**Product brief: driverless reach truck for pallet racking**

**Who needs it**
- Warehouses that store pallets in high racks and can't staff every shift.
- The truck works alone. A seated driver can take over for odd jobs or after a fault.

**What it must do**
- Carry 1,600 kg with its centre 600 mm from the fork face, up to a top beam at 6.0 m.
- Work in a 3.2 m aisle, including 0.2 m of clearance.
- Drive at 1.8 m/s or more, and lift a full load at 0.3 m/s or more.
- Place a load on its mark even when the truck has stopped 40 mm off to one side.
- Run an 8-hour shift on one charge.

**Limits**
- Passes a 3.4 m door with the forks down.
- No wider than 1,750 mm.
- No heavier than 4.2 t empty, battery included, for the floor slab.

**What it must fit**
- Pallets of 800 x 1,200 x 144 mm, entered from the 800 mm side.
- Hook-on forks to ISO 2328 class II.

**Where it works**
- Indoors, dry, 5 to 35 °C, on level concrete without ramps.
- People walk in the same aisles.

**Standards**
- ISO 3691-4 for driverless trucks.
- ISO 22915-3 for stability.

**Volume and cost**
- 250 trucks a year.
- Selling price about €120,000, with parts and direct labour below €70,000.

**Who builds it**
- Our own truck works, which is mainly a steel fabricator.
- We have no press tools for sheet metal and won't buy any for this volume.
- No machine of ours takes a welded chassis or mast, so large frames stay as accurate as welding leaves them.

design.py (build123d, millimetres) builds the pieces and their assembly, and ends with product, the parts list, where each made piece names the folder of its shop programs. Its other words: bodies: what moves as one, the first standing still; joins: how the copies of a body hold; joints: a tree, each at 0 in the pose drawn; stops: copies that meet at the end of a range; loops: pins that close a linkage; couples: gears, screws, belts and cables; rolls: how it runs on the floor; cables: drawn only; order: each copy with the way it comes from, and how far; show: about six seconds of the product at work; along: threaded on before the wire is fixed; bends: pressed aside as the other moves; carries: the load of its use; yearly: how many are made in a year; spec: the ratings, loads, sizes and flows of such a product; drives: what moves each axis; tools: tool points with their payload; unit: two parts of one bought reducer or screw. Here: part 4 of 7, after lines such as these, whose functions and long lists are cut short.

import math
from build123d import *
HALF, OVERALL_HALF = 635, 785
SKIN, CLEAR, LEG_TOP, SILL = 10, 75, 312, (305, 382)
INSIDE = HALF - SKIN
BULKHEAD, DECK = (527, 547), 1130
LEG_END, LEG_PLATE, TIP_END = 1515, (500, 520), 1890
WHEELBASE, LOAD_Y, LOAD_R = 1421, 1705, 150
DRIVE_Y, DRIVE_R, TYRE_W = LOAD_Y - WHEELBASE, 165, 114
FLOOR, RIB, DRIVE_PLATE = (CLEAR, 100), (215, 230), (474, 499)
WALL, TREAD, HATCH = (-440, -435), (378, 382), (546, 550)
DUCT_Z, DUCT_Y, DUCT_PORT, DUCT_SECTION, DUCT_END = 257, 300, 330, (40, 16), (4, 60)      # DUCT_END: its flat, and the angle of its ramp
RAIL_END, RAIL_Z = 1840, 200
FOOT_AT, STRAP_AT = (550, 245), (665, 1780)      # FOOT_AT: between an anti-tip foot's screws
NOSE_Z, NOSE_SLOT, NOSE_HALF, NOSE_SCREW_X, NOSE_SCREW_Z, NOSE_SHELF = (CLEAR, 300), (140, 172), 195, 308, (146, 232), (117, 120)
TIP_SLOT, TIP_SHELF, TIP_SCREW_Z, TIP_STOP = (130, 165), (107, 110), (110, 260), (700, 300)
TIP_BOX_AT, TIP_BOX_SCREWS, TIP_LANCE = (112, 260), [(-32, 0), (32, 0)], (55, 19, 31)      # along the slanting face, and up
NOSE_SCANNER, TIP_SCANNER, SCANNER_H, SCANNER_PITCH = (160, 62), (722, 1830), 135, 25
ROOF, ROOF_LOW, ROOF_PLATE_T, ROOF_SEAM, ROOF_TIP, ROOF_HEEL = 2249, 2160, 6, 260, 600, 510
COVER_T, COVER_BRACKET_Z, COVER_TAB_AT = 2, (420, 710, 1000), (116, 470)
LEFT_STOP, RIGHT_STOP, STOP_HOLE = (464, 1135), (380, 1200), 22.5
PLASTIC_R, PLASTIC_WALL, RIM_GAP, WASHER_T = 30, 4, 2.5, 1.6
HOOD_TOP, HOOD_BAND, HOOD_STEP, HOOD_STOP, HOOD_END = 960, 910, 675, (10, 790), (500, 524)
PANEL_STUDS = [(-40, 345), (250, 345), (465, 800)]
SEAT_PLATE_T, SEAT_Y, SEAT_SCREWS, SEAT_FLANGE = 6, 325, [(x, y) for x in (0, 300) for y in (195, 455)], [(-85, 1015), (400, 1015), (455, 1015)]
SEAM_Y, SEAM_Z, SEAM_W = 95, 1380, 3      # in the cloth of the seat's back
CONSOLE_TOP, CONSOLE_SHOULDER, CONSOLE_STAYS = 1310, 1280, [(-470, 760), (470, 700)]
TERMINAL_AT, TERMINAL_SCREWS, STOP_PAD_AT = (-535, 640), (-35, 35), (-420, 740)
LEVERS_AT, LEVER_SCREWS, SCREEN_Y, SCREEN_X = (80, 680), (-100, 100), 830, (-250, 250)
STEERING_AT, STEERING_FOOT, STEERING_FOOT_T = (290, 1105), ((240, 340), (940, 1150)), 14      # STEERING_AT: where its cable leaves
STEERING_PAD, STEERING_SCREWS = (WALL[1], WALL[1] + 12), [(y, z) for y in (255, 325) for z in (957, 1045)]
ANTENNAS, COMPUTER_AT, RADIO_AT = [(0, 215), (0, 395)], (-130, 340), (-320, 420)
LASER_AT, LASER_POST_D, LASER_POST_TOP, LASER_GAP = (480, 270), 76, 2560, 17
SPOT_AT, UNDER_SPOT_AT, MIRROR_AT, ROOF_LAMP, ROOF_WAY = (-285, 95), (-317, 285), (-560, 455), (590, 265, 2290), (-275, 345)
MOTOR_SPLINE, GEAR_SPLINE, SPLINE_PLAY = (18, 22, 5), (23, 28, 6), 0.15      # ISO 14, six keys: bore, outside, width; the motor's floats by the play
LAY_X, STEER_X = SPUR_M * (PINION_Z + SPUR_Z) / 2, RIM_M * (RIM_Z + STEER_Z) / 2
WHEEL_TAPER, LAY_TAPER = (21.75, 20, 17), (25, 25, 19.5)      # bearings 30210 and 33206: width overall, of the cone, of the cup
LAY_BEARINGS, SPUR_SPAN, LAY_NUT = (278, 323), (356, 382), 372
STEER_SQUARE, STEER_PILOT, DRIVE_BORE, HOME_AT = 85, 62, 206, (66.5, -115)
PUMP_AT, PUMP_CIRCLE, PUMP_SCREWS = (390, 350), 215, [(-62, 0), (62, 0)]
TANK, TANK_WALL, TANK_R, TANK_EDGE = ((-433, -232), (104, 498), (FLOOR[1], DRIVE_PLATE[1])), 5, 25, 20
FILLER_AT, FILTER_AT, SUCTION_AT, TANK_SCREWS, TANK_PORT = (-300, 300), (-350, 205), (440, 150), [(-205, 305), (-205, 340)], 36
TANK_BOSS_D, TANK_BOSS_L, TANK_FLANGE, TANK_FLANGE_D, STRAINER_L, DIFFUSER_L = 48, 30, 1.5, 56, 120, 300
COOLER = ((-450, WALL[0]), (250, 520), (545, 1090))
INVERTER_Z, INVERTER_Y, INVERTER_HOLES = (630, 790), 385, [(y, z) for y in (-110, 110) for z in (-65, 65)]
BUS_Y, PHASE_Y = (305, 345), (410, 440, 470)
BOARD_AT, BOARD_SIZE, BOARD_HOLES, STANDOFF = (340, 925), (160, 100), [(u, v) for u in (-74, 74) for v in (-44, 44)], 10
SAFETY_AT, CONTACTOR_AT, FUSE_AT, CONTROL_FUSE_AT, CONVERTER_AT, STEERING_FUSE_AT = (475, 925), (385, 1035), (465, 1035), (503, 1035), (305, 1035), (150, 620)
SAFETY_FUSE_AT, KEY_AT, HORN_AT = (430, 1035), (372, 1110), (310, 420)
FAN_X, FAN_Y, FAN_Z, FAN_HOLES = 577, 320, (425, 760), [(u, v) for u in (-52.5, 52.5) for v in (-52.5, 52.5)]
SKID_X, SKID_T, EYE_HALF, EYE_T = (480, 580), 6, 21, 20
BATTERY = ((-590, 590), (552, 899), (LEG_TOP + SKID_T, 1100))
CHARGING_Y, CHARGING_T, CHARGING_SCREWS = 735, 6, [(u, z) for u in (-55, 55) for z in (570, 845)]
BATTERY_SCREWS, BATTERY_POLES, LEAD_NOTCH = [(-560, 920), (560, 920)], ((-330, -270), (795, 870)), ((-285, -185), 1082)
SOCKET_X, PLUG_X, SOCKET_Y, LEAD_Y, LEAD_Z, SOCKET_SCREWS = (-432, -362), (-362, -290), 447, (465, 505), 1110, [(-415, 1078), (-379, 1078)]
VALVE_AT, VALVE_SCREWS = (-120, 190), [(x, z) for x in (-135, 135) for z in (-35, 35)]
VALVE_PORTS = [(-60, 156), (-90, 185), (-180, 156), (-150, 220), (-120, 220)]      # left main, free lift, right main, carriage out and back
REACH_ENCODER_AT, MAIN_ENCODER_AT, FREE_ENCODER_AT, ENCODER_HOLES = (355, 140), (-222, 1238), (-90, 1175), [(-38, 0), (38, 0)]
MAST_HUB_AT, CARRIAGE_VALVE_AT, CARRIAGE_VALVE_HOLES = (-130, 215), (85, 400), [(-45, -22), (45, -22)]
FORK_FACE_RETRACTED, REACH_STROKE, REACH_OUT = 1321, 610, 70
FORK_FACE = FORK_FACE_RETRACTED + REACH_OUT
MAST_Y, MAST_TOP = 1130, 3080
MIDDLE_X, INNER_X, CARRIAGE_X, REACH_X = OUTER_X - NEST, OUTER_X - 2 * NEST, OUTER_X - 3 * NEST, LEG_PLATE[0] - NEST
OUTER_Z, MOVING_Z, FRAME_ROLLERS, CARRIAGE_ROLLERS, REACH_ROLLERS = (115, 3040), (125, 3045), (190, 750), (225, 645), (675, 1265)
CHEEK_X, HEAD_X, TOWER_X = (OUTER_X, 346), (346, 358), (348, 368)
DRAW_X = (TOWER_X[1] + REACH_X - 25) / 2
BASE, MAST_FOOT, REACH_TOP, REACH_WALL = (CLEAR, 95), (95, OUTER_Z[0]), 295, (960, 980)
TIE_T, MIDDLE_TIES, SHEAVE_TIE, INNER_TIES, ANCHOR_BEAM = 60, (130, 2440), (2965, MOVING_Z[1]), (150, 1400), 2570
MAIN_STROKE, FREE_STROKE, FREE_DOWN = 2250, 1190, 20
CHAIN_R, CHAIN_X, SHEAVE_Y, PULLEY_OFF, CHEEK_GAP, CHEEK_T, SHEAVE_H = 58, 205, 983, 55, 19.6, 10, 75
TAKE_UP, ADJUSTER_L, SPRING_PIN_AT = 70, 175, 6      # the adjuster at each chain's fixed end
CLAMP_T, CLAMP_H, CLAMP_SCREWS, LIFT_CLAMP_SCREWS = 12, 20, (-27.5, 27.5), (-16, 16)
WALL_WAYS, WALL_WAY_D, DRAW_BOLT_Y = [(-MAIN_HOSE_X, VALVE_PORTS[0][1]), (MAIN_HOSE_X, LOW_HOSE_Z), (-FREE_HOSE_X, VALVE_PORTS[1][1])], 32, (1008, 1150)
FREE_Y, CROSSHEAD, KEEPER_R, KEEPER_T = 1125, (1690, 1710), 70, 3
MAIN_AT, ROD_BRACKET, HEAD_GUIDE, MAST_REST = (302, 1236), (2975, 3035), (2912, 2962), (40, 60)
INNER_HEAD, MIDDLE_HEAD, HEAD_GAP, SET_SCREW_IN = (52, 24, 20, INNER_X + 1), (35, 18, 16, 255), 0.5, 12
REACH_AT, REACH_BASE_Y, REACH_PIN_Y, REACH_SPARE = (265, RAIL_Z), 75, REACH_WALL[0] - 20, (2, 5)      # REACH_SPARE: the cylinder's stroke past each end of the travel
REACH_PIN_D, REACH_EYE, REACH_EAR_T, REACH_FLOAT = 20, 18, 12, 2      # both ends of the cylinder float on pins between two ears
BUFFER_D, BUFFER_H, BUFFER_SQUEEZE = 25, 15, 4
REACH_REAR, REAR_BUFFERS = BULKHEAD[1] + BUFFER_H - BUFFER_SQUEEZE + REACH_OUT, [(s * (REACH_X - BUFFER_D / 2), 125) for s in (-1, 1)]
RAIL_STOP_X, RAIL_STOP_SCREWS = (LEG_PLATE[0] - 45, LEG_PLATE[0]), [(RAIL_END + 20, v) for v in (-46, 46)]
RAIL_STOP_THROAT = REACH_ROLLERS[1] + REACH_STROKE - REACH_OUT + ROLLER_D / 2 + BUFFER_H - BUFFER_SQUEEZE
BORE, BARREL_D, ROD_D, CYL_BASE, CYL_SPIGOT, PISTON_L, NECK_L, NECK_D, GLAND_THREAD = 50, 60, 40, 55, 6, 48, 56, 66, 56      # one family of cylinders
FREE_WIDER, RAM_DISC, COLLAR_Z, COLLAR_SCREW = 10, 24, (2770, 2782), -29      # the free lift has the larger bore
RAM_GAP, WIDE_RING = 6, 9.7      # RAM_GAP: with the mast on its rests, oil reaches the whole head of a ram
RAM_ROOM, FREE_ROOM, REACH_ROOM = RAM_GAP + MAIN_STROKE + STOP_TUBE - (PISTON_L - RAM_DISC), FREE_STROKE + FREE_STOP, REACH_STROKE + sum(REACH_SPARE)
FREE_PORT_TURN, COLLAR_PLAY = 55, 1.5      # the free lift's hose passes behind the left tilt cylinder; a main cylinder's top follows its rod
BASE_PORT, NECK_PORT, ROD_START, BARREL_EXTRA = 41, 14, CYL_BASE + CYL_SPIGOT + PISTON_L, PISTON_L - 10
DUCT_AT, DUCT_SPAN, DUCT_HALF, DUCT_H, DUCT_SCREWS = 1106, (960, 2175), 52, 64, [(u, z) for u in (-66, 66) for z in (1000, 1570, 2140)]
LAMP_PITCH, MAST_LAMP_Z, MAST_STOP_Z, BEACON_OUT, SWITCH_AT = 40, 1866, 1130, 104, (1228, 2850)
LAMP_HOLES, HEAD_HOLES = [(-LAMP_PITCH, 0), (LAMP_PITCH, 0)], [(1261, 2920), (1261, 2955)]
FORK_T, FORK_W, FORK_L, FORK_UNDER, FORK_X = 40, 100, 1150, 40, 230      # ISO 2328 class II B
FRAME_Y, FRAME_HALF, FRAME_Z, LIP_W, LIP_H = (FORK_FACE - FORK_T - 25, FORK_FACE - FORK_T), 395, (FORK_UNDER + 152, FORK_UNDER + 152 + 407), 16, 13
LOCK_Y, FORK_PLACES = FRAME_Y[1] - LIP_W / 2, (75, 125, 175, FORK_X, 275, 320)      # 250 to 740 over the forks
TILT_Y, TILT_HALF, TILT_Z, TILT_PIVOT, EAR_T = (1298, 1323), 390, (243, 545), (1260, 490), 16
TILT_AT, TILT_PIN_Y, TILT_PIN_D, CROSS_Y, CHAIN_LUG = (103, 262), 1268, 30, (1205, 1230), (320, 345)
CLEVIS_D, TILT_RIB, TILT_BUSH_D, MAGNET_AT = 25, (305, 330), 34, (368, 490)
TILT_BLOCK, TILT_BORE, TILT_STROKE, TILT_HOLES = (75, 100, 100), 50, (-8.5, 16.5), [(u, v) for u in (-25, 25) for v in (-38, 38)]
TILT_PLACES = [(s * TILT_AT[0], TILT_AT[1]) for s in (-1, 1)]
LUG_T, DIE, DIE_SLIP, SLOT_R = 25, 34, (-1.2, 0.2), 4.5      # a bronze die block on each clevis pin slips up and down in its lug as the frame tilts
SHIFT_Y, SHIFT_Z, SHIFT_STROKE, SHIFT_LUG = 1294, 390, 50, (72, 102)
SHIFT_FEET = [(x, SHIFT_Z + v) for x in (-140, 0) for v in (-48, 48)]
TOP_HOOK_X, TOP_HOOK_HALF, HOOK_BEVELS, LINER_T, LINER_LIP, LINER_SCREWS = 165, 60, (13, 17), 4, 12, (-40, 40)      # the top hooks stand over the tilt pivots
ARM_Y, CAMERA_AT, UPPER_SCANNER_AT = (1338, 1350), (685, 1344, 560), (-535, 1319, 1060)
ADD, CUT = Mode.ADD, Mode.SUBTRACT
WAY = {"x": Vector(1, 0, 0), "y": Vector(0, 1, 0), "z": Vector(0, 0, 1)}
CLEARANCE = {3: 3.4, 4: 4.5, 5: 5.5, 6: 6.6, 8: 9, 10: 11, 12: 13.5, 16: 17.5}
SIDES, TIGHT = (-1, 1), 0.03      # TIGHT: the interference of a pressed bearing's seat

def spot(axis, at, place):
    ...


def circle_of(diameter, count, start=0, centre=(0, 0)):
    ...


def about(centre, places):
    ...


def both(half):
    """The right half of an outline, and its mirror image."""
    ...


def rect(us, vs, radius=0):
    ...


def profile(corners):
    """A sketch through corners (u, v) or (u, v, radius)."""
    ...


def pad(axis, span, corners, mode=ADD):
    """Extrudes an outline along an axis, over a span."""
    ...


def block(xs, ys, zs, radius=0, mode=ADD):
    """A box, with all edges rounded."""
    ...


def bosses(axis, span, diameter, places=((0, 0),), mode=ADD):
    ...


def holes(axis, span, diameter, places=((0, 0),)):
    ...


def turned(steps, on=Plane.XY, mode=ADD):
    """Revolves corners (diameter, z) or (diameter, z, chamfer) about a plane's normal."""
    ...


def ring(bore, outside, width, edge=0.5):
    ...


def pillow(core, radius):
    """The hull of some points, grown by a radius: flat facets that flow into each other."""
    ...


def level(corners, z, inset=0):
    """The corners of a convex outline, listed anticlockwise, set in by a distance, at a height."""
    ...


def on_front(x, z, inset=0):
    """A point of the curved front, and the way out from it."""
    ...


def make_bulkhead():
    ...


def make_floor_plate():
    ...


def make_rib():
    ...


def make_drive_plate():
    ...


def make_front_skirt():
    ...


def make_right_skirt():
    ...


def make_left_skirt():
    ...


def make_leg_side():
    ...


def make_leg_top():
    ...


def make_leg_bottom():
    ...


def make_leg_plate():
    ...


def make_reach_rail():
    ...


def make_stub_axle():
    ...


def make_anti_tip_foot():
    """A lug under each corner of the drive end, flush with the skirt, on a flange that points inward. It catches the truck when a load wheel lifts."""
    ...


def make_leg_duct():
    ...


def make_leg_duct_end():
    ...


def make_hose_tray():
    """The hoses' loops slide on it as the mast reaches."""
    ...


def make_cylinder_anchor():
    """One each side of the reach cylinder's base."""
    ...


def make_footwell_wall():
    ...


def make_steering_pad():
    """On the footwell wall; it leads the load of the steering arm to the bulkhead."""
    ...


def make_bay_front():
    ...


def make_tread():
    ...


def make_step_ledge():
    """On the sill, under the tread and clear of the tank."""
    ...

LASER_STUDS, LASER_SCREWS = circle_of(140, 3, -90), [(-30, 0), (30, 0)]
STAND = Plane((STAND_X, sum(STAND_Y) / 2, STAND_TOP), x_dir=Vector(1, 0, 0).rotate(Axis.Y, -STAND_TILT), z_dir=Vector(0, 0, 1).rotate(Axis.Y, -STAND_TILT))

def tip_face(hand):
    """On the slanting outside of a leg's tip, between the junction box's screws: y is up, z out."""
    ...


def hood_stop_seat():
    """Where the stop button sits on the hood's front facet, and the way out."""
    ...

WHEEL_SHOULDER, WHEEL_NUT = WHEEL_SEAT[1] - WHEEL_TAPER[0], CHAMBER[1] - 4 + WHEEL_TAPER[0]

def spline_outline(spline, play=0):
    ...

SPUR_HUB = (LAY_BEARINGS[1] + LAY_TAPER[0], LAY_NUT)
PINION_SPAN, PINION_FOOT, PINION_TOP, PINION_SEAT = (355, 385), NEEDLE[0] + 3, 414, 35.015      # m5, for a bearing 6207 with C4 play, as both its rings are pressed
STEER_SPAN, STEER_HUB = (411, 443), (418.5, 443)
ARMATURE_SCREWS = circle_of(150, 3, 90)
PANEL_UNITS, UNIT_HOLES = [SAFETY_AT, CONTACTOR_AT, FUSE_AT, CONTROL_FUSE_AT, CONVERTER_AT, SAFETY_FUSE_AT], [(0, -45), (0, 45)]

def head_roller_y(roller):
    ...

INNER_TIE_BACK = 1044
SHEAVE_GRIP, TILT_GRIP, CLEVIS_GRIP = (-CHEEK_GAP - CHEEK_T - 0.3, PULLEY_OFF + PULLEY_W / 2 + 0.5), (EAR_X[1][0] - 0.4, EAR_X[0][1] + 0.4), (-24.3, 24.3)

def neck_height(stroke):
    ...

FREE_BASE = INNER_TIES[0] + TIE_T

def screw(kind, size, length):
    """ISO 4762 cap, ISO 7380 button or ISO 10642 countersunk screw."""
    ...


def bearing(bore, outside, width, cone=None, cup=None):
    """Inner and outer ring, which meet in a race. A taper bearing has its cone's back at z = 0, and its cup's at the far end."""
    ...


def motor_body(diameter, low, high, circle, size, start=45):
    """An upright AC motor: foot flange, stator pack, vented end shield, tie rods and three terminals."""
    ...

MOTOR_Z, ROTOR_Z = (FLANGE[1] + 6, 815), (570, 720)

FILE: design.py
def make_traction_rotor():
    with BuildPart() as p:
        turned([(0, PINION_TOP + 8), (30, PINION_TOP + 8), (30, ROTOR_Z[0]), (111, ROTOR_Z[0]), (111, ROTOR_Z[1]), (30, ROTOR_Z[1]), (30, MOTOR_Z[1] + 35, 1), (0, MOTOR_Z[1] + 35)])
        pad("z", (PINION_TOP - 38, PINION_TOP + 8), spline_outline(MOTOR_SPLINE, SPLINE_PLAY))
    return p.part


def make_parking_brake():
    with BuildPart() as p:
        turned([(31, 0), (150, 0, 1), (150, 10), (140, 10), (140, 20), (150, 20), (150, 58, 3), (31, 58)])
        holes("z", (0, 58), CLEARANCE[6], circle_of(132, 3, 30))
    return p.part


STEER_END, STEER_SHOULDER = STEER_HUB[0] + 0.2 - DRIVE_PLATE[1], STEER_HUB[1] - DRIVE_PLATE[1]


def make_steering_motor():
    """z from the drive plate's top. Its snout carries the output bearing down to the pinion."""
    with BuildPart() as p:
        pad("z", (0, 12), rect((-53, 53), (-53, 53), 8))
        snout = STEER_SHOULDER + 3
        turned([(0, snout), (54, snout, 1), (54, -6), (61.9, -6, 1), (61.9, 0), (96, 0), (96, 110), (104, 112), (104, 150), (100, 150), (100, 235), (104, 235), (104, 275, 4), (60, 275), (60, 300, 3), (0, 300)])
        turned([(0, snout), (35.1, snout), (35.1, 20), (50, 20), (50, 40), (0, 40)], mode=CUT)
        holes("z", (0, 12), CLEARANCE[8], circle_of(STEER_SQUARE * 2 ** 0.5, 4, 45))
        block((-15, 15), (45, 68), (240, 270), 3)
    return p.part


def make_steering_shaft():
    with BuildPart() as p:
        turned([(0, STEER_SHOULDER), (35, STEER_SHOULDER, 0.5), (35, 20.1), (49, 20.1), (49, 39.9), (0, 39.9)])
        pad("z", (STEER_END, STEER_SHOULDER), spline_outline(GEAR_SPLINE, 0.05))
        holes("z", (STEER_END, STEER_END + 19), 8)
    return p.part


def make_pump_motor():
    with BuildPart() as p:
        motor_body(205, 0, 370, PUMP_CIRCLE, 10)
        holes("z", (0, 18), 8, [place[::-1] for place in PUMP_SCREWS])
    return p.part


def make_gear_pump():
    with BuildPart() as p:
        bosses("z", (-14, 0), 146)
        pad("z", (-160, -14), rect((-50, 50), (-45, 45), 28))
        bosses("y", (30, 58), 30, [(-18, -94)])
        bosses("y", (30, 58), 24, [(20, -124)])
        holes("z", (-14, 0), CLEARANCE[8], PUMP_SCREWS)
    return p.part


def make_home_sensor():
    with BuildPart() as p:
        turned([(0, 0), (12, 0), (12, 70), (9, 70), (9, 80), (0, 80)])
    return p.part


def make_wheel_brake():
    with BuildPart() as p:
        ring(80, 190, 13.6, 1)
        holes("z", (0, 14), CLEARANCE[6], circle_of(120, 3, 90))
        holes("z", (7, 14), 11, circle_of(120, 3, 90))
    return p.part


ARMATURE_SPRING = 0.6


def make_brake_armature():
    """It turns with the hub, 0.4 from the magnet. It is riveted to its spring between the screws, whose heads it clears."""
    with BuildPart() as p:
        ring(100, 190, 6 - ARMATURE_SPRING)
        holes("z", (0, 6), 18, ARMATURE_SCREWS)
    return p.part


def make_armature_spring():
    with BuildPart() as p:
        ring(130, 170, ARMATURE_SPRING, 0.1)
        holes("z", (0, ARMATURE_SPRING), CLEARANCE[8], ARMATURE_SCREWS)
    return p.part


def tank_fitting(diameter, height, inside=0):
    """inside: the length of its mesh or tube in the oil."""
    with BuildPart() as p:
        turned([(0, -TANK_BOSS_L), (TANK_PORT, -TANK_BOSS_L, 1), (TANK_PORT, 0), (diameter, 0), (diameter, height, 5), (0, height)])
        if inside:
            bosses("z", (-TANK_BOSS_L - inside, -TANK_BOSS_L), TANK_PORT - 3)
    return p.part


def make_valve_block():
    """z out from the bulkhead."""
    with BuildPart() as p:
        block((-150, 150), (-50, 50), (0, 70), 2)
        bosses("y", (50, 100), 38, [(x, 35) for x in range(-125, 126, 50)])
        bosses("z", (70, 82), 22, [(VALVE_AT[0] - x, z - VALVE_AT[1]) for x, z in VALVE_PORTS])
        holes("z", (0, 70), CLEARANCE[10], VALVE_SCREWS)
    return p.part


def hose_fitting(size, bore, flats):
    with BuildPart() as p:
        turned([(bore, -7), (size, -7, 0.5), (size, 0), (bore, 0)])
        pad("z", (0, 14), circle_of(flats * 1.1547, 6))
        holes("z", (-7, 14), bore)
    return p.part


def make_grease_nipple():
    with BuildPart() as p:
        turned([(0, -5.5), (6, -5.5, 0.5), (6, 0), (4.5, 0), (4.5, 6), (6.5, 7.5), (6.5, 8.5), (4, 10), (0, 10)])
        pad("z", (0, 3), circle_of(7 * 1.1547, 6))
    return p.part


def make_switch_magnet():
    with BuildPart() as p:
        turned([(0, -10), (6, -10, 0.5), (6, 0), (20, 0), (20, 18, 1), (0, 18)])
    return p.part


def make_inverter():
    with BuildPart() as p:
        pad("z", (0, 8), rect((-120, 120), (-75, 75), 6))
        block((-102, 102), (-72, 72), (4, 70), 3)
        bosses("z", (70, 82), 16, [(INVERTER_Y - y, -45) for y in (*BUS_Y, *PHASE_Y)])      # B+, B-, U, V, W
        block((-30, 30), (35, 60), (66, 84), 2)
        holes("z", (0, 8), CLEARANCE[6], INVERTER_HOLES)
    return p.part


def panel_unit(width, length, height, studs=0, pitch=45):
    """A cased unit on a foot with two screw holes, with its terminals or its socket on top."""
    with BuildPart() as p:
        pad("z", (0, 4), rect((-width / 2, width / 2), (-pitch - 8, pitch + 8), 4))
        block((-width / 2 + 1, width / 2 - 1), (-length / 2, length / 2), (0.5, height), 3)
        if studs:
            bosses("z", (height - 1, height + 12), 12, [(0, -20), (0, 20)])
        else:
            block((-width / 4, width / 4), (-10, 10), (height - 1, height + 10), 1)
        holes("z", (0, 4), CLEARANCE[5], [(0, -pitch), (0, pitch)])
    return p.part


def make_key_switch():
    """A 22.5 mm panel unit, with its key."""
    with BuildPart() as p:
        turned([(0, -50), (21, -50), (21, -18), (22, -18), (22, 0), (30, 0), (30, 9, 2), (0, 9)])
        pad("x", (-1.5, 1.5), both([(4, 9), (4, 14), (12, 18, 3), (12, 34, 8)]))
    return p.part


def make_horn():
    with BuildPart() as p:
        pad("z", (0, 5), rect((-12, 12), (-53, 53), 6))
        turned([(0, 0), (76, 0), (76, 30), (70, 40, 2), (30, 40), (20, 32), (0, 32)])
        holes("z", (0, 5), CLEARANCE[5], UNIT_HOLES)
    return p.part


def make_standoff():
    with BuildPart() as p:
        pad("z", (0, STANDOFF), circle_of(5.5 * 1.1547, 6))
        bosses("z", (-6, 0), 3)
        holes("z", (3, STANDOFF), 3)
    return p.part


def make_fan():
    with BuildPart() as p:
        pad("z", (0, 38), rect((-60, 60), (-60, 60), 6))
        holes("z", (0, 38), 114)
        bosses("z", (0, 38), 46)
        for k in range(7):
            add(Rot(0, 0, 360 * k / 7) * Pos(39.5, 0, 19) * Rot(40, 0, 0) * Solid.make_box(37, 26, 2, Plane(origin=(-18.5, -13, -1))))
        holes("z", (0, 38), CLEARANCE[4], FAN_HOLES)
    return p.part


def make_draw_wire_encoder():
    """The wire leaves its nose along +z."""
    with BuildPart() as p:
        pad("z", (0, 4), rect((-47, 47), (-18, 18), 5))
        block((-28, 28), (-28, 28), (0.5, 52), 6)
        bosses("z", (50, 62), 14)
        holes("z", (0, 4), CLEARANCE[6], ENCODER_HOLES)
    return p.part


def make_battery():
    """It stands on two plastic skids. The reach draws it out by its eyes, on its slack leads; then a hoist takes it by the holes in its ends."""
    with BuildPart() as p:
        (_, end), (back, face), (_, top) = BATTERY
        eye_y, eye_z = DRAW_BOLT_Y[0] - REACH_OUT, (LEG_TOP, LEG_TOP + EYE_T)
        block(*BATTERY, radius=4)
        for s, (x, y) in zip(SIDES, BATTERY_SCREWS):
            block((x - 25, x + 25), (face - 10, y + 18), (LEG_TOP, LEG_TOP + 12))
            block([s * u for u in SKID_X], (back + 5, face - 10), (LEG_TOP, LEG_TOP + SKID_T))
            pad("z", eye_z, rect((s * DRAW_X - EYE_HALF, s * DRAW_X + EYE_HALF), (face - 60, eye_y + 20), 18))
            holes("x", (s * end, s * (end - 30)), 30, [((back + face) / 2, top - 45)])
        holes("z", (LEG_TOP, LEG_TOP + 12), CLEARANCE[10], BATTERY_SCREWS)
        holes("z", eye_z, 22, [(s * DRAW_X, eye_y) for s in SIDES])
        block(*BATTERY_POLES, (top - 5, LEAD_Z + 10), 3)
        block((end - 10, HALF - CHARGING_T), (590, 880), (500, 915), 4)
        holes("x", (HALF - CHARGING_T, HALF - 20), 5, about((CHARGING_Y, 0), CHARGING_SCREWS))
    return p.part


def make_battery_socket():
    """On the bulkhead, in the driver's reach: pulling its plug isolates the truck."""
    with BuildPart() as p:
        block(SOCKET_X, (SOCKET_Y, BULKHEAD[0]), (LEAD_Z - 20, LEAD_Z + 18), 3)
        block((SOCKET_X[0] + 4, SOCKET_X[1] - 4), (BULKHEAD[0] - 6, BULKHEAD[0]), (SOCKET_SCREWS[0][1] - 10, LEAD_Z))
        holes("y", (BULKHEAD[0] - 6, BULKHEAD[0]), CLEARANCE[6], SOCKET_SCREWS)
    return p.part


def make_battery_plug():
    with BuildPart() as p:
        span = (LEAD_Z - 8, LEAD_Z + 8)
        block(PLUG_X, (SOCKET_Y + 3, BULKHEAD[0] - 4), (LEAD_Z - 17, LEAD_Z + 15), 3)
        pad("z", span, rect((PLUG_X[0] + 2, PLUG_X[1] - 2), (SOCKET_Y - 24, SOCKET_Y + 15), 10))      # its handle
        pad("z", span, rect((PLUG_X[0] + 8, PLUG_X[1] - 8), (SOCKET_Y - 17, SOCKET_Y + 3), 5), CUT)
    return p.part


def make_junction_box():
    """Inside a leg's tip, under z = 0: it joins the leg's cable to the scanner's."""
    with BuildPart() as p:
        block((-45, 45), (-15, 15), (-28, 0), 3)
        holes("z", (-16, 0), 8, TIP_BOX_SCREWS)
    return p.part


def make_charging_plate():
    with BuildPart() as p:
        pad("x", (HALF - CHARGING_T, HALF), rect((CHARGING_Y - 130, CHARGING_Y + 130), (550, 865), 6))
        holes("x", (HALF - CHARGING_T, HALF), CLEARANCE[5], about((CHARGING_Y, 0), CHARGING_SCREWS))
        holes("x", (HALF - 3, HALF), 10, about((CHARGING_Y, 0), CHARGING_SCREWS))
    return p.part


def charging_contact(length):
    with BuildPart() as p:
        pad("x", (0, 3), rect((-length / 2, length / 2), (-16, 16), 6))
    return p.part


def make_scanner():
    """Its light leaves between 20 and 52 above its foot."""
    with BuildPart() as p:
        turned([(0, 0), (88, 0, 1), (88, 19), (66, 21), (82, 53), (0, 53)])
        pad("z", (53, SCANNER_H), rect((-50, 50), (-50, 50), 35))
        for face, depth in ((0, 12), (SCANNER_H, -12)):
            holes("z", (face, face + depth), 5, [(-SCANNER_PITCH, 0), (SCANNER_PITCH, 0)])
    return p.part


def make_camera():
    """It hangs under z = 0 and looks along +y."""
    with BuildPart() as p:
        block((-45, 45), (-48, 42), (-100, 0), 6)
        holes("y", (38, 42), 52, [(0, -50)])
        bosses("y", (-62, -46), 14, [(-18, -70), (18, -70)])
        holes("z", (-12, 0), 5, [(0, -SCANNER_PITCH), (0, SCANNER_PITCH)])
    return p.part


def make_load_camera():
    with BuildPart() as p:
        block((-45, 45), (-25, 30), (0, 95), 6)
        holes("y", (26, 30), 50, [(0, 50)])
        holes("z", (0, 12), 5, [(-25, 0), (25, 0)])
    return p.part


def make_control_box():
    with BuildPart() as p:
        block((-125, 125), (-22, 25), (0, 485), 5)
        block((-50, 50), (18, 26), (425, 450), 3, CUT)
        holes("z", (0, 12), 5, [(-90, 0), (90, 0)])
    return p.part


def make_laser_base():
    with BuildPart() as p:
        add(pillow(level(rect((-45, 45), (-45, 45)), 0) + level(rect((-45, 45), (-45, 45)), 40) + level(rect((-32, 32), (-32, 32)), 58), 8))
        split(bisect_by=Plane.XY)
        bosses("y", (50, 75), 14, [(-25, 22), (0, 22), (25, 22)])
        holes("z", (0, 12), 6, LASER_SCREWS)
    return p.part


def make_laser_window():
    with BuildPart() as p:
        turned([(0, 66), (66, 66), (72, 114), (0, 114)])
    return p.part


def make_laser_cap():
    with BuildPart() as p:
        turned([(0, 114), (84, 114), (84, 120), (60, 128), (0, 130)])
    return p.part


def make_spot_lamp():
    """On its foot at z = 0; it shines along -y."""
    with BuildPart() as p:
        turned([(0, -22), (40, -22), (66, -5), (76, 20), (76, 66), (82, 66), (82, 76, 2), (68, 76), (68, 72), (0, 72)], Plane((0, 0, 110), x_dir=(1, 0, 0), z_dir=(0, -1, 0)))
        turned([(0, 0), (34, 0), (34, 10), (22, 14), (22, 40), (34, 44), (34, 66), (20, 70), (20, 95), (0, 95)])
        holes("z", (0, 16), 8)
    return p.part


def make_spot_lens():
    with BuildPart() as p:
        turned([(0, 72), (68, 72), (68, 75), (40, 79), (0, 80)], Plane((0, 0, 110), x_dir=(1, 0, 0), z_dir=(0, -1, 0)))
    return p.part


def make_marker_lamp():
    with BuildPart() as p:
        add(pillow([(x, y, z) for x, z in ((50, -5), (44, 12), (-50, -5), (-44, 12)) for y in (-13, 13)], 15))
        split(bisect_by=Plane.XY)
        holes("z", (0, 30), CLEARANCE[4], LAMP_HOLES)
        holes("z", (9, 30), 8, LAMP_HOLES)
    return p.part


def make_beacon_base():
    with BuildPart() as p:
        turned([(0, 0), (86, 0, 2), (86, 62, 2), (0, 62)])
        holes("z", (0, 14), 6)
    return p.part


def make_beacon_dome():
    with BuildPart() as p:
        with BuildSketch(Plane.XZ):
            add(profile([(0, 62), (40, 62), (38, 118, 36), (0, 118)]))
        revolve(axis=Axis.Z)
    return p.part


def antenna(diameter, height):
    with BuildPart() as p:
        turned([(0, 0), (diameter, 0), (diameter - 4, height, 4), (0, height)])
        holes("z", (0, 11), 6)
    return p.part


def make_mirror():
    """It hangs under z = 0; its glass faces +y."""
    with BuildPart() as p:
        with BuildSketch(Plane.XZ):
            with Locations((0, -95)):
                Ellipse(88, 105)
                Rectangle(200, 110, align=(Align.CENTER, Align.MIN), mode=CUT)
        extrude(amount=14, both=True)
        fillet(p.edges(), 5)
        bosses("z", (-100, 0), 22)
        holes("z", (-16, 0), 8)
    return p.part


def make_stop_button():
    """A 22.5 mm panel unit: contact block, threaded barrel and flange."""
    with BuildPart() as p:
        turned([(0, -27), (21, -27), (21, -18), (22, -18), (22, 9), (30, 9), (30, 12), (0, 12)])
    return p.part


def make_stop_collar():
    with BuildPart() as p:
        turned([(22.2, 0), (64, 0), (64, 3), (40, 9), (22.2, 9)])
    return p.part


def make_stop_head():
    with BuildPart() as p:
        turned([(0, 12), (24, 12), (24, 22), (40, 24), (40, 34, 3), (0, 37)])
    return p.part


def make_stop_pad():
    """The driver's stop button: a flat palm pad on a 22.5 mm panel unit."""
    with BuildPart() as p:
        turned([(0, -27), (21, -27), (21, -18), (22, -18), (22, 0), (36, 0), (36, 8), (0, 8)])
        block((-24, 24), (-36, 36), (6, 22), 6)
    return p.part


def make_mast_switch():
    with BuildPart() as p:
        block((-35, 40), (-17, 17), (0, 20), 3)
        holes("z", (0, 20), CLEARANCE[5], [(-22, 0), (8, 0)])
    return p.part


def make_earth_strap():
    """It trails on the floor."""
    with BuildPart() as p:
        floor = -TIP_SHELF[0]
        pad("x", (-12, 12), [(-12, 0), (-12, -3), (9, -3, 1), (9, floor, 23), (70, floor), (70, floor + 3), (12, floor + 3, 20), (12, 0, 4)])
        holes("z", (-3, 0), CLEARANCE[6])
    return p.part


def make_terminal():
    """On its foot at z = 0; its display faces -x."""
    with BuildPart() as p:
        add(pillow([(x, y * s, z) for x, y, zs in ((-35, 120, (85, 160)), (-35, 100, (75, 170)), (20, 95, (85, 160))) for s in SIDES for z in zs], 20))
        pad("z", (0, 60), rect((-28, 28), (-60, 60), 10))
        pad("x", (-56, -52), rect((-88, 88), (88, 160), 10), CUT)
        holes("z", (0, 14), 6, [(0, v) for v in TERMINAL_SCREWS])
    return p.part


def make_terminal_bezel():
    with BuildPart() as p:
        pad("x", (-56, -52), rect((-88, 88), (88, 160), 10))
        pad("x", (-56, -52), rect((-56, 56), (102, 148), 3), CUT)
        bosses("x", (-60, -56), 18, [(-72, 122), (72, 122)])
    return p.part


def make_terminal_display():
    with BuildPart() as p:
        pad("x", (-55, -52), rect((-56, 56), (102, 148), 3))
    return p.part


def make_lever_console():
    with BuildPart() as p:
        add(pillow([(x, y, z) for x, y, z in ((150, 55, 0), (150, 45, 10), (-150, 55, 0), (-150, 45, 4))] + [(x, -y, z) for x, y, z in ((150, 55, 0), (150, 45, 10), (-150, 55, 0), (-150, 45, 4))], 14))
        split(bisect_by=Plane.XY)
        for v in (-39, -13, 13, 39):
            block((-128, -112), (v - 8, v + 8), (10, 40), 5)
        holes("z", (0, 13), 6, [(u, 0) for u in LEVER_SCREWS])
    return p.part


STEERING_WHEEL_AT = (-110, 215, 1275)


def make_steering_arm():
    with BuildPart() as p:
        (x, y, z), (low, high), foot = STEERING_WHEEL_AT, STEERING_FOOT[1], (STEERING_PAD[1], STEERING_PAD[1] + STEERING_FOOT_T)
        pad("x", foot, rect(*STEERING_FOOT, 6))      # its foot and rib
        pad("y", (STEERING_AT[0] - 22, STEERING_AT[0] + 22), [(foot[1], low + 10), (foot[1] + 30, high), (foot[1], high)])
        add(pillow([(WALL[1] + 25, v, w) for v in (260, 320) for w in (1150, 1290)] + [(WALL[1] + 110, v, w) for v in (225, 290) for w in (1235, 1290)], 20))
        add(pillow([(WALL[1] + 100, v, w) for v in (195, 280) for w in (1240, 1292)] + [(x - 135, v, w) for v in (185, 255) for w in (1245, 1290)], 18))
        add(pillow([(u, v, w) for u in (x - 150, x + 30) for v in (y - 35, y + 35) for w in (z - 36, z - 16)], 16))
        holes("x", foot, CLEARANCE[8], STEERING_SCREWS)
    return p.part


def make_steering_wheel():
    with BuildPart() as p:
        with BuildSketch(Plane.XZ):
            add(profile([(0, 0), (60, 0), (108, 14, 10), (108, 40, 12), (80, 40, 10), (66, 30, 10), (0, 34)]))
        revolve(axis=Axis.Z)
        turned([(0, 30), (14, 30), (14, 58), (42, 70), (42, 84, 5), (0, 88)], Plane((45, 48, 0)))
    return p.part


def make_pedals():
    with BuildPart() as p:
        pad("z", (0, 8), rect((-50, 50), (-110, 110), 10))
        for v in (-72, 0, 72):
            pad("y", (v - 30, v + 30), [(-46, 8), (46, 8), (46, 16, 4), (-46, 56, 5)])
        holes("z", (0, 12), 6, [(0, -80), (0, 80)])
    return p.part


SEAT_BASE = HOOD_TOP + SEAT_PLATE_T


def make_seat_base():
    with BuildPart() as p:
        for y in (195, 455):
            block((-45, 345), (y - 18, y + 18), (SEAT_BASE, SEAT_BASE + 26), 2)
        block((-20, 330), (160, 490), (SEAT_BASE + 24, 1032), 8)
        bosses("y", (140, 165), 34, [(20, 1012)])
        bosses("y", (SEAT_Y - 194, SEAT_Y + 194), 34, [(290, 1012)])
        for s in SIDES:      # the back's hinges
            pad("y", sorted((SEAT_Y + s * 189, SEAT_Y + s * 194)), [(215, 1000, 8), (325, 992, 15), (335, 1100, 12), (300, 1100, 12), (275, 1040, 20), (215, 1025, 8)])
        bosses("y", (150, 500), 14, [(-40, SEAT_BASE + 30)])
        bosses("x", (-68, -20), 20, [(SEAT_Y, 1016)])      # the knob that sets the driver's weight
        block((-78, -60), (SEAT_Y - 36, SEAT_Y + 36), (1002, 1030), 7)
        holes("z", (SEAT_BASE, SEAT_BASE + 14), 6, SEAT_SCREWS)
    return p.part


def make_seat_cushion():
    with BuildPart() as p:
        y = SEAT_Y
        add(pillow([(x, y + s * v, z) for x, v, z in ((-28, 140, 1050), (-28, 140, 1082), (20, 165, 1050), (20, 165, 1086), (215, 165, 1050), (215, 165, 1070)) for s in SIDES], 28))
        for s in SIDES:
            add(pillow([(x, y + s * v, z) for x, v, z in ((30, 170, 1060), (30, 150, 1060), (110, 170, 1088), (110, 150, 1088), (220, 172, 1102), (220, 150, 1102), (220, 172, 1055), (220, 140, 1055))], 24))
        split(bisect_by=Plane.XY.offset(1032))
    return p.part


def make_seat_back():
    with BuildPart() as p:
        y = SEAT_Y
        core = [(x, y + s * v, z) for x, v, z in ((290, 150, 1050), (318, 150, 1050), (290, 158, 1290), (335, 158, 1290), (335, 118, 1490), (358, 118, 1490), (338, 70, 1500), (356, 70, 1500)) for s in SIDES]
        add(pillow(core, 28))
        for s in SIDES:      # seams
            block((200, 315), (y + s * SEAM_Y, y + s * (SEAM_Y + SEAM_W)), (1080, 1490), mode=CUT)
        block((200, 315), (y - SEAM_Y, y + SEAM_Y), (SEAM_Z, SEAM_Z + SEAM_W), mode=CUT)
        add(pillow(core, 28 - SEAM_W))
        for s in SIDES:
            add(pillow([(x, y + s * v, z) for x, v, z in ((275, 168, 1150), (310, 166, 1120), (300, 130, 1150), (245, 178, 1215), (248, 178, 1285), (322, 168, 1320), (305, 130, 1310))], 22))
        split(bisect_by=Plane.XY.offset(1032))
    return p.part


def chain_anchor(length, pinned=False):
    """M16 anchor bolt with a clevis head for a leaf chain; the head stands on z = 0."""
    with BuildPart() as p:
        pad("x", (-14, 14), [(-9, 0), (9, 0), (9, 42, 8), (-9, 42, 8)])
        bosses("z", (-length, 0), 16)
        if pinned:
            holes("x", (-8, 8), 4, [(0, SPRING_PIN_AT - length)])
    return p.part


def make_spring_pin():
    """It keeps the nuts on the chain adjuster. Its slit is left out."""
    with BuildPart() as p:
        turned([(2.8, -13), (4, -13, 0.3), (4, 13, 0.3), (2.8, 13)])
    return p.part


def make_tilt_barrel():
    """A block cylinder; z from its mounting face toward the forks."""
    with BuildPart() as p:
        width, height, length = TILT_BLOCK
        pad("z", (-length, 0), rect((-width / 2, width / 2), (-height / 2, height / 2), 4))
        turned([(0, -80 + TILT_STROKE[0]), (TILT_BORE, -80 + TILT_STROKE[0]), (TILT_BORE, -40 + TILT_STROKE[1]), (32.1, -40 + TILT_STROKE[1]), (32.1, 0), (0, 0)], mode=CUT)
        holes("z", (-22, 0), 10, TILT_HOLES)
    return p.part


def make_tilt_rod():
    with BuildPart() as p:
        eye, half, gap = TILT_PIN_Y - CROSS_Y[0], CLEVIS_GRIP[1] - 0.3, LUG_T / 2 + 0.5
        turned([(0, -80), (TILT_BORE - 0.1, -80), (TILT_BORE - 0.1, -40), (32, -40), (32, eye - 44), (0, eye - 44)])
        pad("x", (-half, half), [(-20, eye - 44), (20, eye - 44), (20, eye + 20, 19), (-20, eye + 20, 19)])
        block((-gap, gap), (-21, 21), (eye - 30, eye + 21), mode=CUT)
        holes("x", (-half, half), CLEVIS_D, [(0, eye)])
    return p.part


def make_carriage_valve():
    """z from the cross plate, toward the mast. Its case holds the branch of the carriage cable."""
    with BuildPart() as p:
        block((-56, 56), (-35, 35), (0, 42), 2)
        holes("z", (0, 42), CLEARANCE[6], CARRIAGE_VALVE_HOLES)
    return p.part


def make_shift_barrel():
    with BuildPart() as p:
        turned([(0, -160), (62, -160, 2), (62, 20, 2), (0, 20)], Plane((0, SHIFT_Y, SHIFT_Z), x_dir=(0, 1, 0), z_dir=(1, 0, 0)))
        for x in (-140, 0):
            block((x - 14, x + 14), (TILT_Y[0] - 14, TILT_Y[0]), (SHIFT_Z - 59, SHIFT_Z + 59))
        holes("x", (-135, -5), 50, [(SHIFT_Y, SHIFT_Z)])
        holes("x", (-5, 20), 28.1, [(SHIFT_Y, SHIFT_Z)])
        holes("y", (TILT_Y[0] - 14, TILT_Y[0]), CLEARANCE[10], SHIFT_FEET)
    return p.part


def make_shift_rod():
    with BuildPart() as p:
        bosses("x", (-135 + SHIFT_STROKE, -5 - SHIFT_STROKE), 49.9, [(SHIFT_Y, SHIFT_Z)])
        bosses("x", (-60, SHIFT_LUG[0]), 28, [(SHIFT_Y, SHIFT_Z)])
        holes("x", (SHIFT_LUG[0] - 34, SHIFT_LUG[0]), 16, [(SHIFT_Y, SHIFT_Z)])
    return p.part

def make_fork():
    """Hook-on fork, ISO 2328 class II B."""
    with BuildPart() as p:
        span, back, top, low = (-FORK_W / 2, FORK_W / 2), FORK_FACE - FORK_T, FORK_UNDER + FORK_T, FORK_UNDER
        tip, lip = FORK_FACE + FORK_L, back - LIP_W - 0.5
        pad("x", span, [(back, FRAME_Z[1] + 36), (back, low, 45), (tip - 600, low), (tip, top - 10), (tip, top), (FORK_FACE, top, 18), (FORK_FACE, FRAME_Z[1] + 36, 12)])
        pad("x", span, [(back, FRAME_Z[1]), (back, FRAME_Z[1] + 30), (lip - 14, FRAME_Z[1] + 30, 10), (lip - 14, FRAME_Z[1] - 12), (lip, FRAME_Z[1] - 12), (lip, FRAME_Z[1])])
        pad("x", span, [(back, FRAME_Z[0] - 0.5), (back, FRAME_Z[0] - 30), (lip - 14, FRAME_Z[0] - 22, 8), (lip - 14, FRAME_Z[0] + 11), (lip, FRAME_Z[0] + 11), (lip, FRAME_Z[0] - 0.5)])
        pad("z", (0, 700), both([(FORK_W / 2, 1200), (FORK_W / 2, tip - 90, 150), (25, tip, 18)]), Mode.INTERSECT)
        holes("z", (FRAME_Z[1], FRAME_Z[1] + 30), 8, [(0, LOCK_Y)])
        holes("z", (FRAME_Z[1] + 15, FRAME_Z[1] + 30), CLEARANCE[8], [(0, LOCK_Y)])
    return p.part


# ==== Places ====================================================================================
UP, DOWN, LEFT, RIGHT, FORE, AFT = (0, 0, 1), (0, 0, -1), (-1, 0, 0), (1, 0, 0), (0, 1, 0), (0, -1, 0)      # fore is toward the forks


def facing(point, way, across=None):
    """A place whose z points along a way."""
    return Location(Plane(Vector(point), x_dir=across, z_dir=way))


def seats(axis, face, sign, places):
    """Places for screws whose heads bear on a face and point along (+1) or against (-1) the axis."""
    return [facing(spot(axis, face, p), WAY[axis] * sign) for p in places]


def outward(hand, x, y, z):
    """On the left (-1) or right (1) side: z points out, y up."""
    return facing((hand * x, y, z), (hand, 0, 0), (0, hand, 0))


def flipped(hand, z):
    """A flat piece serves the left side turned over."""
    return Pos(0, 0, z) * Rot(0, 90 - 90 * hand, 0)


def each_side(span):
    """Places for a plate that is built from x = 0, left and right."""
    return [Pos(-span[1], 0, 0), Pos(span[0], 0, 0)]


def uprights(x, z):
    return [Pos(s * x, MAST_Y, z) * Rot(0, 0, 90 * s) for s in SIDES]


def lifted(places, z):
    return [place * Pos(0, 0, z) for place in places]


def within(frames, places):
    return [frame * place for frame in frames for place in places]


def on_cooler(y, z):
    return outward(-1, -COOLER[0][0], y, z)


DRIVE = Pos(0, DRIVE_Y, 0)
LAYSHAFT, STEERING, PUMP = DRIVE * Pos(LAY_X, 0, 0), DRIVE * Pos(STEER_X, 0, 0), Pos(*PUMP_AT, DRIVE_PLATE[1])
AXLE = outward(1, 0, DRIVE_Y, DRIVE_R)
LOAD_AXLES = [outward(s, LEG_PLATE[1], LOAD_Y, LOAD_R) for s in SIDES]
FEET = [facing((s * FOOT_AT[0], FOOT_AT[1], CLEAR), UP, (s, 0, 0)) for s in SIDES]
ROLLERS = ([outward(s, REACH_X, y, RAIL_Z) for s in SIDES for y in REACH_ROLLERS] + [outward(s, x, MAST_Y, z) for x in (MIDDLE_X, INNER_X) for s in SIDES for z in FRAME_ROLLERS]
           + [outward(s, CARRIAGE_X, MAST_Y, z) for s in SIDES for z in CARRIAGE_ROLLERS])
# Cylinders: left main, right main, free lift, reach
CYLINDERS = [*(facing((s * MAIN_AT[0], MAIN_AT[1], MAST_FOOT[1]), UP, (s, 0, 0)) for s in SIDES), facing((0, FREE_Y, FREE_BASE), UP, LEFT) * Rot(0, 0, FREE_PORT_TURN),
             facing((REACH_AT[0], REACH_BASE_Y, RAIL_Z), FORE, UP)]
NECKS = [c * Pos(0, 0, neck_height(stroke)) * Rot(0, 0, turn) for c, stroke, turn in zip(CYLINDERS, (RAM_ROOM, RAM_ROOM, FREE_ROOM, REACH_ROOM), (-90, 90, -FREE_PORT_TURN, 0))]      # bleed plugs face the forks
PISTONS = [c * Pos(0, 0, CYL_BASE + CYL_SPIGOT + out) for c, out in zip(CYLINDERS, (RAM_GAP, RAM_GAP, FREE_DOWN, REACH_SPARE[0] + REACH_OUT))]
GLANDS, WIDER = lifted(NECKS, NECK_L), (0, 0, FREE_WIDER, 0)
NECK_PORTS = [neck * facing(((NECK_D + more) / 2, 0, NECK_PORT), RIGHT) for neck, more in zip(NECKS, WIDER)]
BASE_PORTS = [base * facing(((BARREL_D + more) / 2, 0, BASE_PORT), RIGHT) for base, more in zip(CYLINDERS, WIDER)]
ANCHOR_AXIS, ROD_AXIS = (facing((REACH_AT[0], y, RAIL_Z), RIGHT) for y in (REACH_BASE_Y + REACH_EYE, REACH_PIN_Y))
BUFFERS = seats("y", BULKHEAD[1], 1, REAR_BUFFERS) + seats("y", RAIL_STOP_THROAT, -1, [(s * (RAIL_STOP_X[0] + BUFFER_D / 2), RAIL_Z) for s in SIDES])
# Head rollers, left and right, with y up: on the rod brackets, and on the head guides
INNER_HEADS, MIDDLE_HEADS = ([outward(-s, -roller[3], head_roller_y(roller), sum(span) / 2) for s in SIDES] for roller, span in ((INNER_HEAD, ROD_BRACKET), (MIDDLE_HEAD, HEAD_GUIDE)))
SET_SCREWS = [*within(INNER_HEADS, seats("y", INNER_HEAD[2] / 2 + 15.99, 1, [(0, -SET_SCREW_IN)])), *within(MIDDLE_HEADS, seats("y", -MIDDLE_HEAD[2] / 2 - 15.99, -1, [(0, -SET_SCREW_IN)]))]
# Tank bosses: suction, return, filler
TANK_BOSSES = [facing(spot(axis, face, place), WAY[axis]) for axis, (_, face), place in zip("xyz", TANK, (SUCTION_AT, FILTER_AT, FILLER_AT))]
TANK_FITTINGS = lifted(TANK_BOSSES, TANK_FLANGE)
# Sheaves: left main, right main, free lift
SHEAVE_Z, CROSSHEAD_Z = SHEAVE_TIE[0] - SHEAVE_H, CROSSHEAD[1] + SHEAVE_H
SHEAVE_AT = [(-CHAIN_X, SHEAVE_Y, SHEAVE_Z), (CHAIN_X, SHEAVE_Y, SHEAVE_Z), (0, FREE_Y, CROSSHEAD_Z)]
SHEAVES = [facing(at, way) for at, way in zip(SHEAVE_AT, (RIGHT, LEFT, RIGHT))]
# Chains (left main, right main, free lift) start at an adjuster and end at an anchor, each on top of its plate; an anchor with that plate's thickness
ADJUSTERS = [*(Pos(s * CHAIN_X, SHEAVE_Y - CHAIN_R, ANCHOR_BEAM + TIE_T) for s in SIDES), Pos(0, FREE_Y - CHAIN_R, INNER_TIES[1] + TIE_T)]
ANCHORS = [*((Pos(s * CHAIN_X, SHEAVE_Y + CHAIN_R, FREE_BASE), TIE_T) for s in SIDES), (Pos(0, FREE_Y + CHAIN_R, CHAIN_LUG[1]), CHAIN_LUG[1] - CHAIN_LUG[0])]
# Hose clamps, with y away from their plate: left and right on the anchor beam, and on the inner tie
CLAMPS = [*(Pos(s * (CHAIN_X - PULLEY_OFF), SHEAVE_Y - CHAIN_R, ANCHOR_BEAM + TIE_T / 2) * Rot(0, 180, 0) for s in SIDES),
          Pos(PULLEY_OFF, INNER_TIE_BACK - CLAMP_T, INNER_TIES[1] + TIE_T / 2) * Rot(180, 0, 0)]
CLAMP_SEATS = [clamp * seat for clamp, screws in zip(CLAMPS, (LIFT_CLAMP_SCREWS, CLAMP_SCREWS, CLAMP_SCREWS)) for seat in seats("y", CLAMP_T, 1, [(u, 0) for u in screws])]
CLAMP_HALVES, TOP_HOOKS = [Pos(), Rot(180, 0, 0)], [Pos(s * TOP_HOOK_X, 0, 0) for s in SIDES]
DUCTS = [outward(s, CHEEK_X[1], DUCT_AT, 0) for s in SIDES]
BEACONS = [Pos(s * (CHEEK_X[1] + BEACON_OUT), DUCT_AT, DUCT_SPAN[1] + 4) for s in SIDES]
LAMPS = [*within(DUCTS, [Pos(0, MAST_LAMP_Z, DUCT_H)]), *(outward(s, *ROOF_LAMP) for s in SIDES)]
# Stop buttons, each with the thickness that its nut clamps: covers, hood, leg tips, mast
STOPS = [(outward(-1, HALF + 1.5, *LEFT_STOP), COVER_T + 1.5), (outward(1, HALF + 1.5, *RIGHT_STOP), SKIN + 1.5), (facing(*hood_stop_seat()), PLASTIC_WALL),
         *((facing((s * TIP_STOP[0], TIP_END, TIP_STOP[1]), FORE), 3) for s in SIDES), *((duct * Pos(0, MAST_STOP_Z, DUCT_H), 2) for duct in DUCTS)]
# Scanners: drive end, leg tips, roof, backrest
SCANNERS = [Pos(*NOSE_SCANNER, NOSE_SHELF[1]), *(Pos(s * TIP_SCANNER[0], TIP_SCANNER[1], TIP_SHELF[1]) for s in SIDES),
            Location(STAND) * Pos(-90, 0, -2 - SCANNER_H) * Rot(0, 0, 90), Pos(*UPPER_SCANNER_AT) * Pos(0, 0, -SCANNER_H)]
SCANNER_HOLES = [(-SCANNER_PITCH, 0), (SCANNER_PITCH, 0)]
CAMERAS = [Pos(s * CAMERA_AT[0], *CAMERA_AT[1:]) for s in SIDES]
SPOTS = [Pos(*SPOT_AT, ROOF), facing((*UNDER_SPOT_AT, ROOF - ROOF_PLATE_T), DOWN, LEFT)]
LASER = Pos(*LASER_AT, LASER_POST_TOP + 16 + LASER_GAP)
ENCODERS = [facing((REACH_ENCODER_AT[0], BULKHEAD[1], REACH_ENCODER_AT[1]), FORE, RIGHT), Pos(*MAIN_ENCODER_AT, MAST_FOOT[1]), Pos(*FREE_ENCODER_AT, CHAIN_LUG[1])]
MAST_HUB = facing((MAST_HUB_AT[0], REACH_WALL[0], MAST_HUB_AT[1]), AFT, UP)
FANS = [outward(-1, FAN_X + 5, FAN_Y, FAN_Z[0]), outward(-1, -FAN_X, FAN_Y, FAN_Z[1])]
TILTS = [facing((x, CROSS_Y[0], z), FORE, RIGHT) for x, z in TILT_PLACES]
CARRIAGE_VALVE = facing((CARRIAGE_VALVE_AT[0], CROSS_Y[0], CARRIAGE_VALVE_AT[1]), AFT, RIGHT)
TILT_AXES, CLEVIS_AXES = [outward(s, 0, *TILT_PIVOT) for s in SIDES], [outward(s, TILT_AT[0], TILT_PIN_Y, TILT_AT[1]) for s in SIDES]
BOARD, TERMINAL = on_cooler(*BOARD_AT), Pos(*TERMINAL_AT, CONSOLE_SHOULDER)
PANEL_SEATS = [facing(point - out * (SKIN + 3.02), -out) for point, out in (on_front(x, z) for x, z in PANEL_STUDS)]
CONSOLE_SEATS, BRACKET_SEATS = seats("z", CONSOLE_SHOULDER, 1, CONSOLE_STAYS), seats("z", CONSOLE_TOP - PLASTIC_WALL, -1, [(x, SCREEN_Y - 20) for x in SCREEN_X])
STEERING_FUSE, HORN, KEY = outward(-1, -WALL[0], *STEERING_FUSE_AT), outward(-1, -WALL[0], *HORN_AT), outward(1, WALL[1], *KEY_AT)
TIP_BOXES = [Location(tip_face(s)) * Pos(0, 0, -3) for s in SIDES]
LEG_DUCTS = [facing((s * HALF, DUCT_Y, DUCT_Z), FORE, (0, 0, s)) for s in SIDES]
ROOF_UNITS = [Pos(*COMPUTER_AT, ROOF) * Rot(0, 0, 90), Pos(*RADIO_AT, ROOF)]


def narrow(places):
    """Those of the cylinders with bore 50."""
    return [place for place, more in zip(places, WIDER) if not more]


def reach_ears(between):
    """Places for the two ears beside an end of the reach cylinder."""
    gap = between / 2 + REACH_FLOAT
    return [Pos(REACH_AT[0], 0, 0) * place for place in each_side((gap, gap + REACH_EAR_T))]


def clips(grip, width):
    return [Pos(0, 0, grip[0] - width - 0.05), Pos(0, 0, grip[1] + 0.05)]


if __name__ == "__main__":
    cap, button, sunk = (lambda size, length, kind=kind: screw(kind, size, length) for kind in ("ISO4762", "ISO7380", "ISO10642"))
    at = lambda places, piece: [place * piece for place in places]
    load_bearing, wheel_bearing, lay_bearing = bearing(50, 90, 20), bearing(50, 90, *WHEEL_TAPER), bearing(30, 62, *LAY_TAPER)
    pinion_bearing, sheave_bearing = bearing(35, 72, 17), bearing(30, 55, 34)
    load_seats, wheel_seats = within(LOAD_AXLES, [Pos(0, 0, 20), Pos(0, 0, 72)]), [AXLE * Pos(0, 0, WHEEL_SHOULDER), AXLE * facing((0, 0, WHEEL_NUT), DOWN)]
    lay_seats = [LAYSHAFT * Pos(0, 0, LAY_BEARINGS[0]), LAYSHAFT * facing((0, 0, SPUR_HUB[0]), DOWN)]
    cheeks = each_side((CHEEK_GAP, CHEEK_GAP + CHEEK_T))
    assembly = Compound(children=[
        Pos() * make_bulkhead(),  # Bulkhead-1
        *at([Pos(0, 0, sum(FLOOR)) * Rot(0, 180, 0), Pos()], make_floor_plate()),  # Floor plate
        *at(each_side(RIB), make_rib()),  # Rib
        Pos() * make_drive_plate(),  # Drive plate-1
        Pos() * make_front_skirt(),  # Front skirt-1
        Pos() * make_left_skirt(),  # Left skirt-1
        Pos() * make_right_skirt(),  # Right skirt-1
        *at(each_side((INSIDE, HALF)), make_leg_side()),  # Leg side
        *at([flipped(s, LEG_TOP - SKIN / 2) for s in SIDES], make_leg_top()),  # Leg top
        *at(lifted(each_side((LEG_PLATE[1], INSIDE)), CLEAR), make_leg_bottom()),  # Leg bottom
        *at([Pos(s * sum(LEG_PLATE) / 2, 0, 0) for s in SIDES], make_leg_plate()),  # Leg plate
        *at([facing((s * LEG_PLATE[0], BULKHEAD[1], RAIL_Z), FORE, (0, 0, -s)) for s in SIDES], make_reach_rail()),  # Reach rail
        *at(LOAD_AXLES, make_stub_axle()),  # Stub axle
        *at(FEET, make_anti_tip_foot()),  # Anti tip foot
        *at(LEG_DUCTS, make_leg_duct()),  # Leg duct
        *at(LEG_DUCTS, make_leg_duct_end()),  # Leg duct end
        Pos() * make_hose_tray(),  # Hose tray-1
        *at(reach_ears(BARREL_D), make_cylinder_anchor()),  # Cylinder anchor
        Pos() * make_footwell_wall(),  # Footwell wall-1
        Pos() * make_steering_pad(),  # Steering pad-1
        Pos() * make_step_ledge(),  # Step ledge-1
        Pos() * make_tread(),  # Tread-1
        Pos() * make_bay_front(),  # Bay front-1
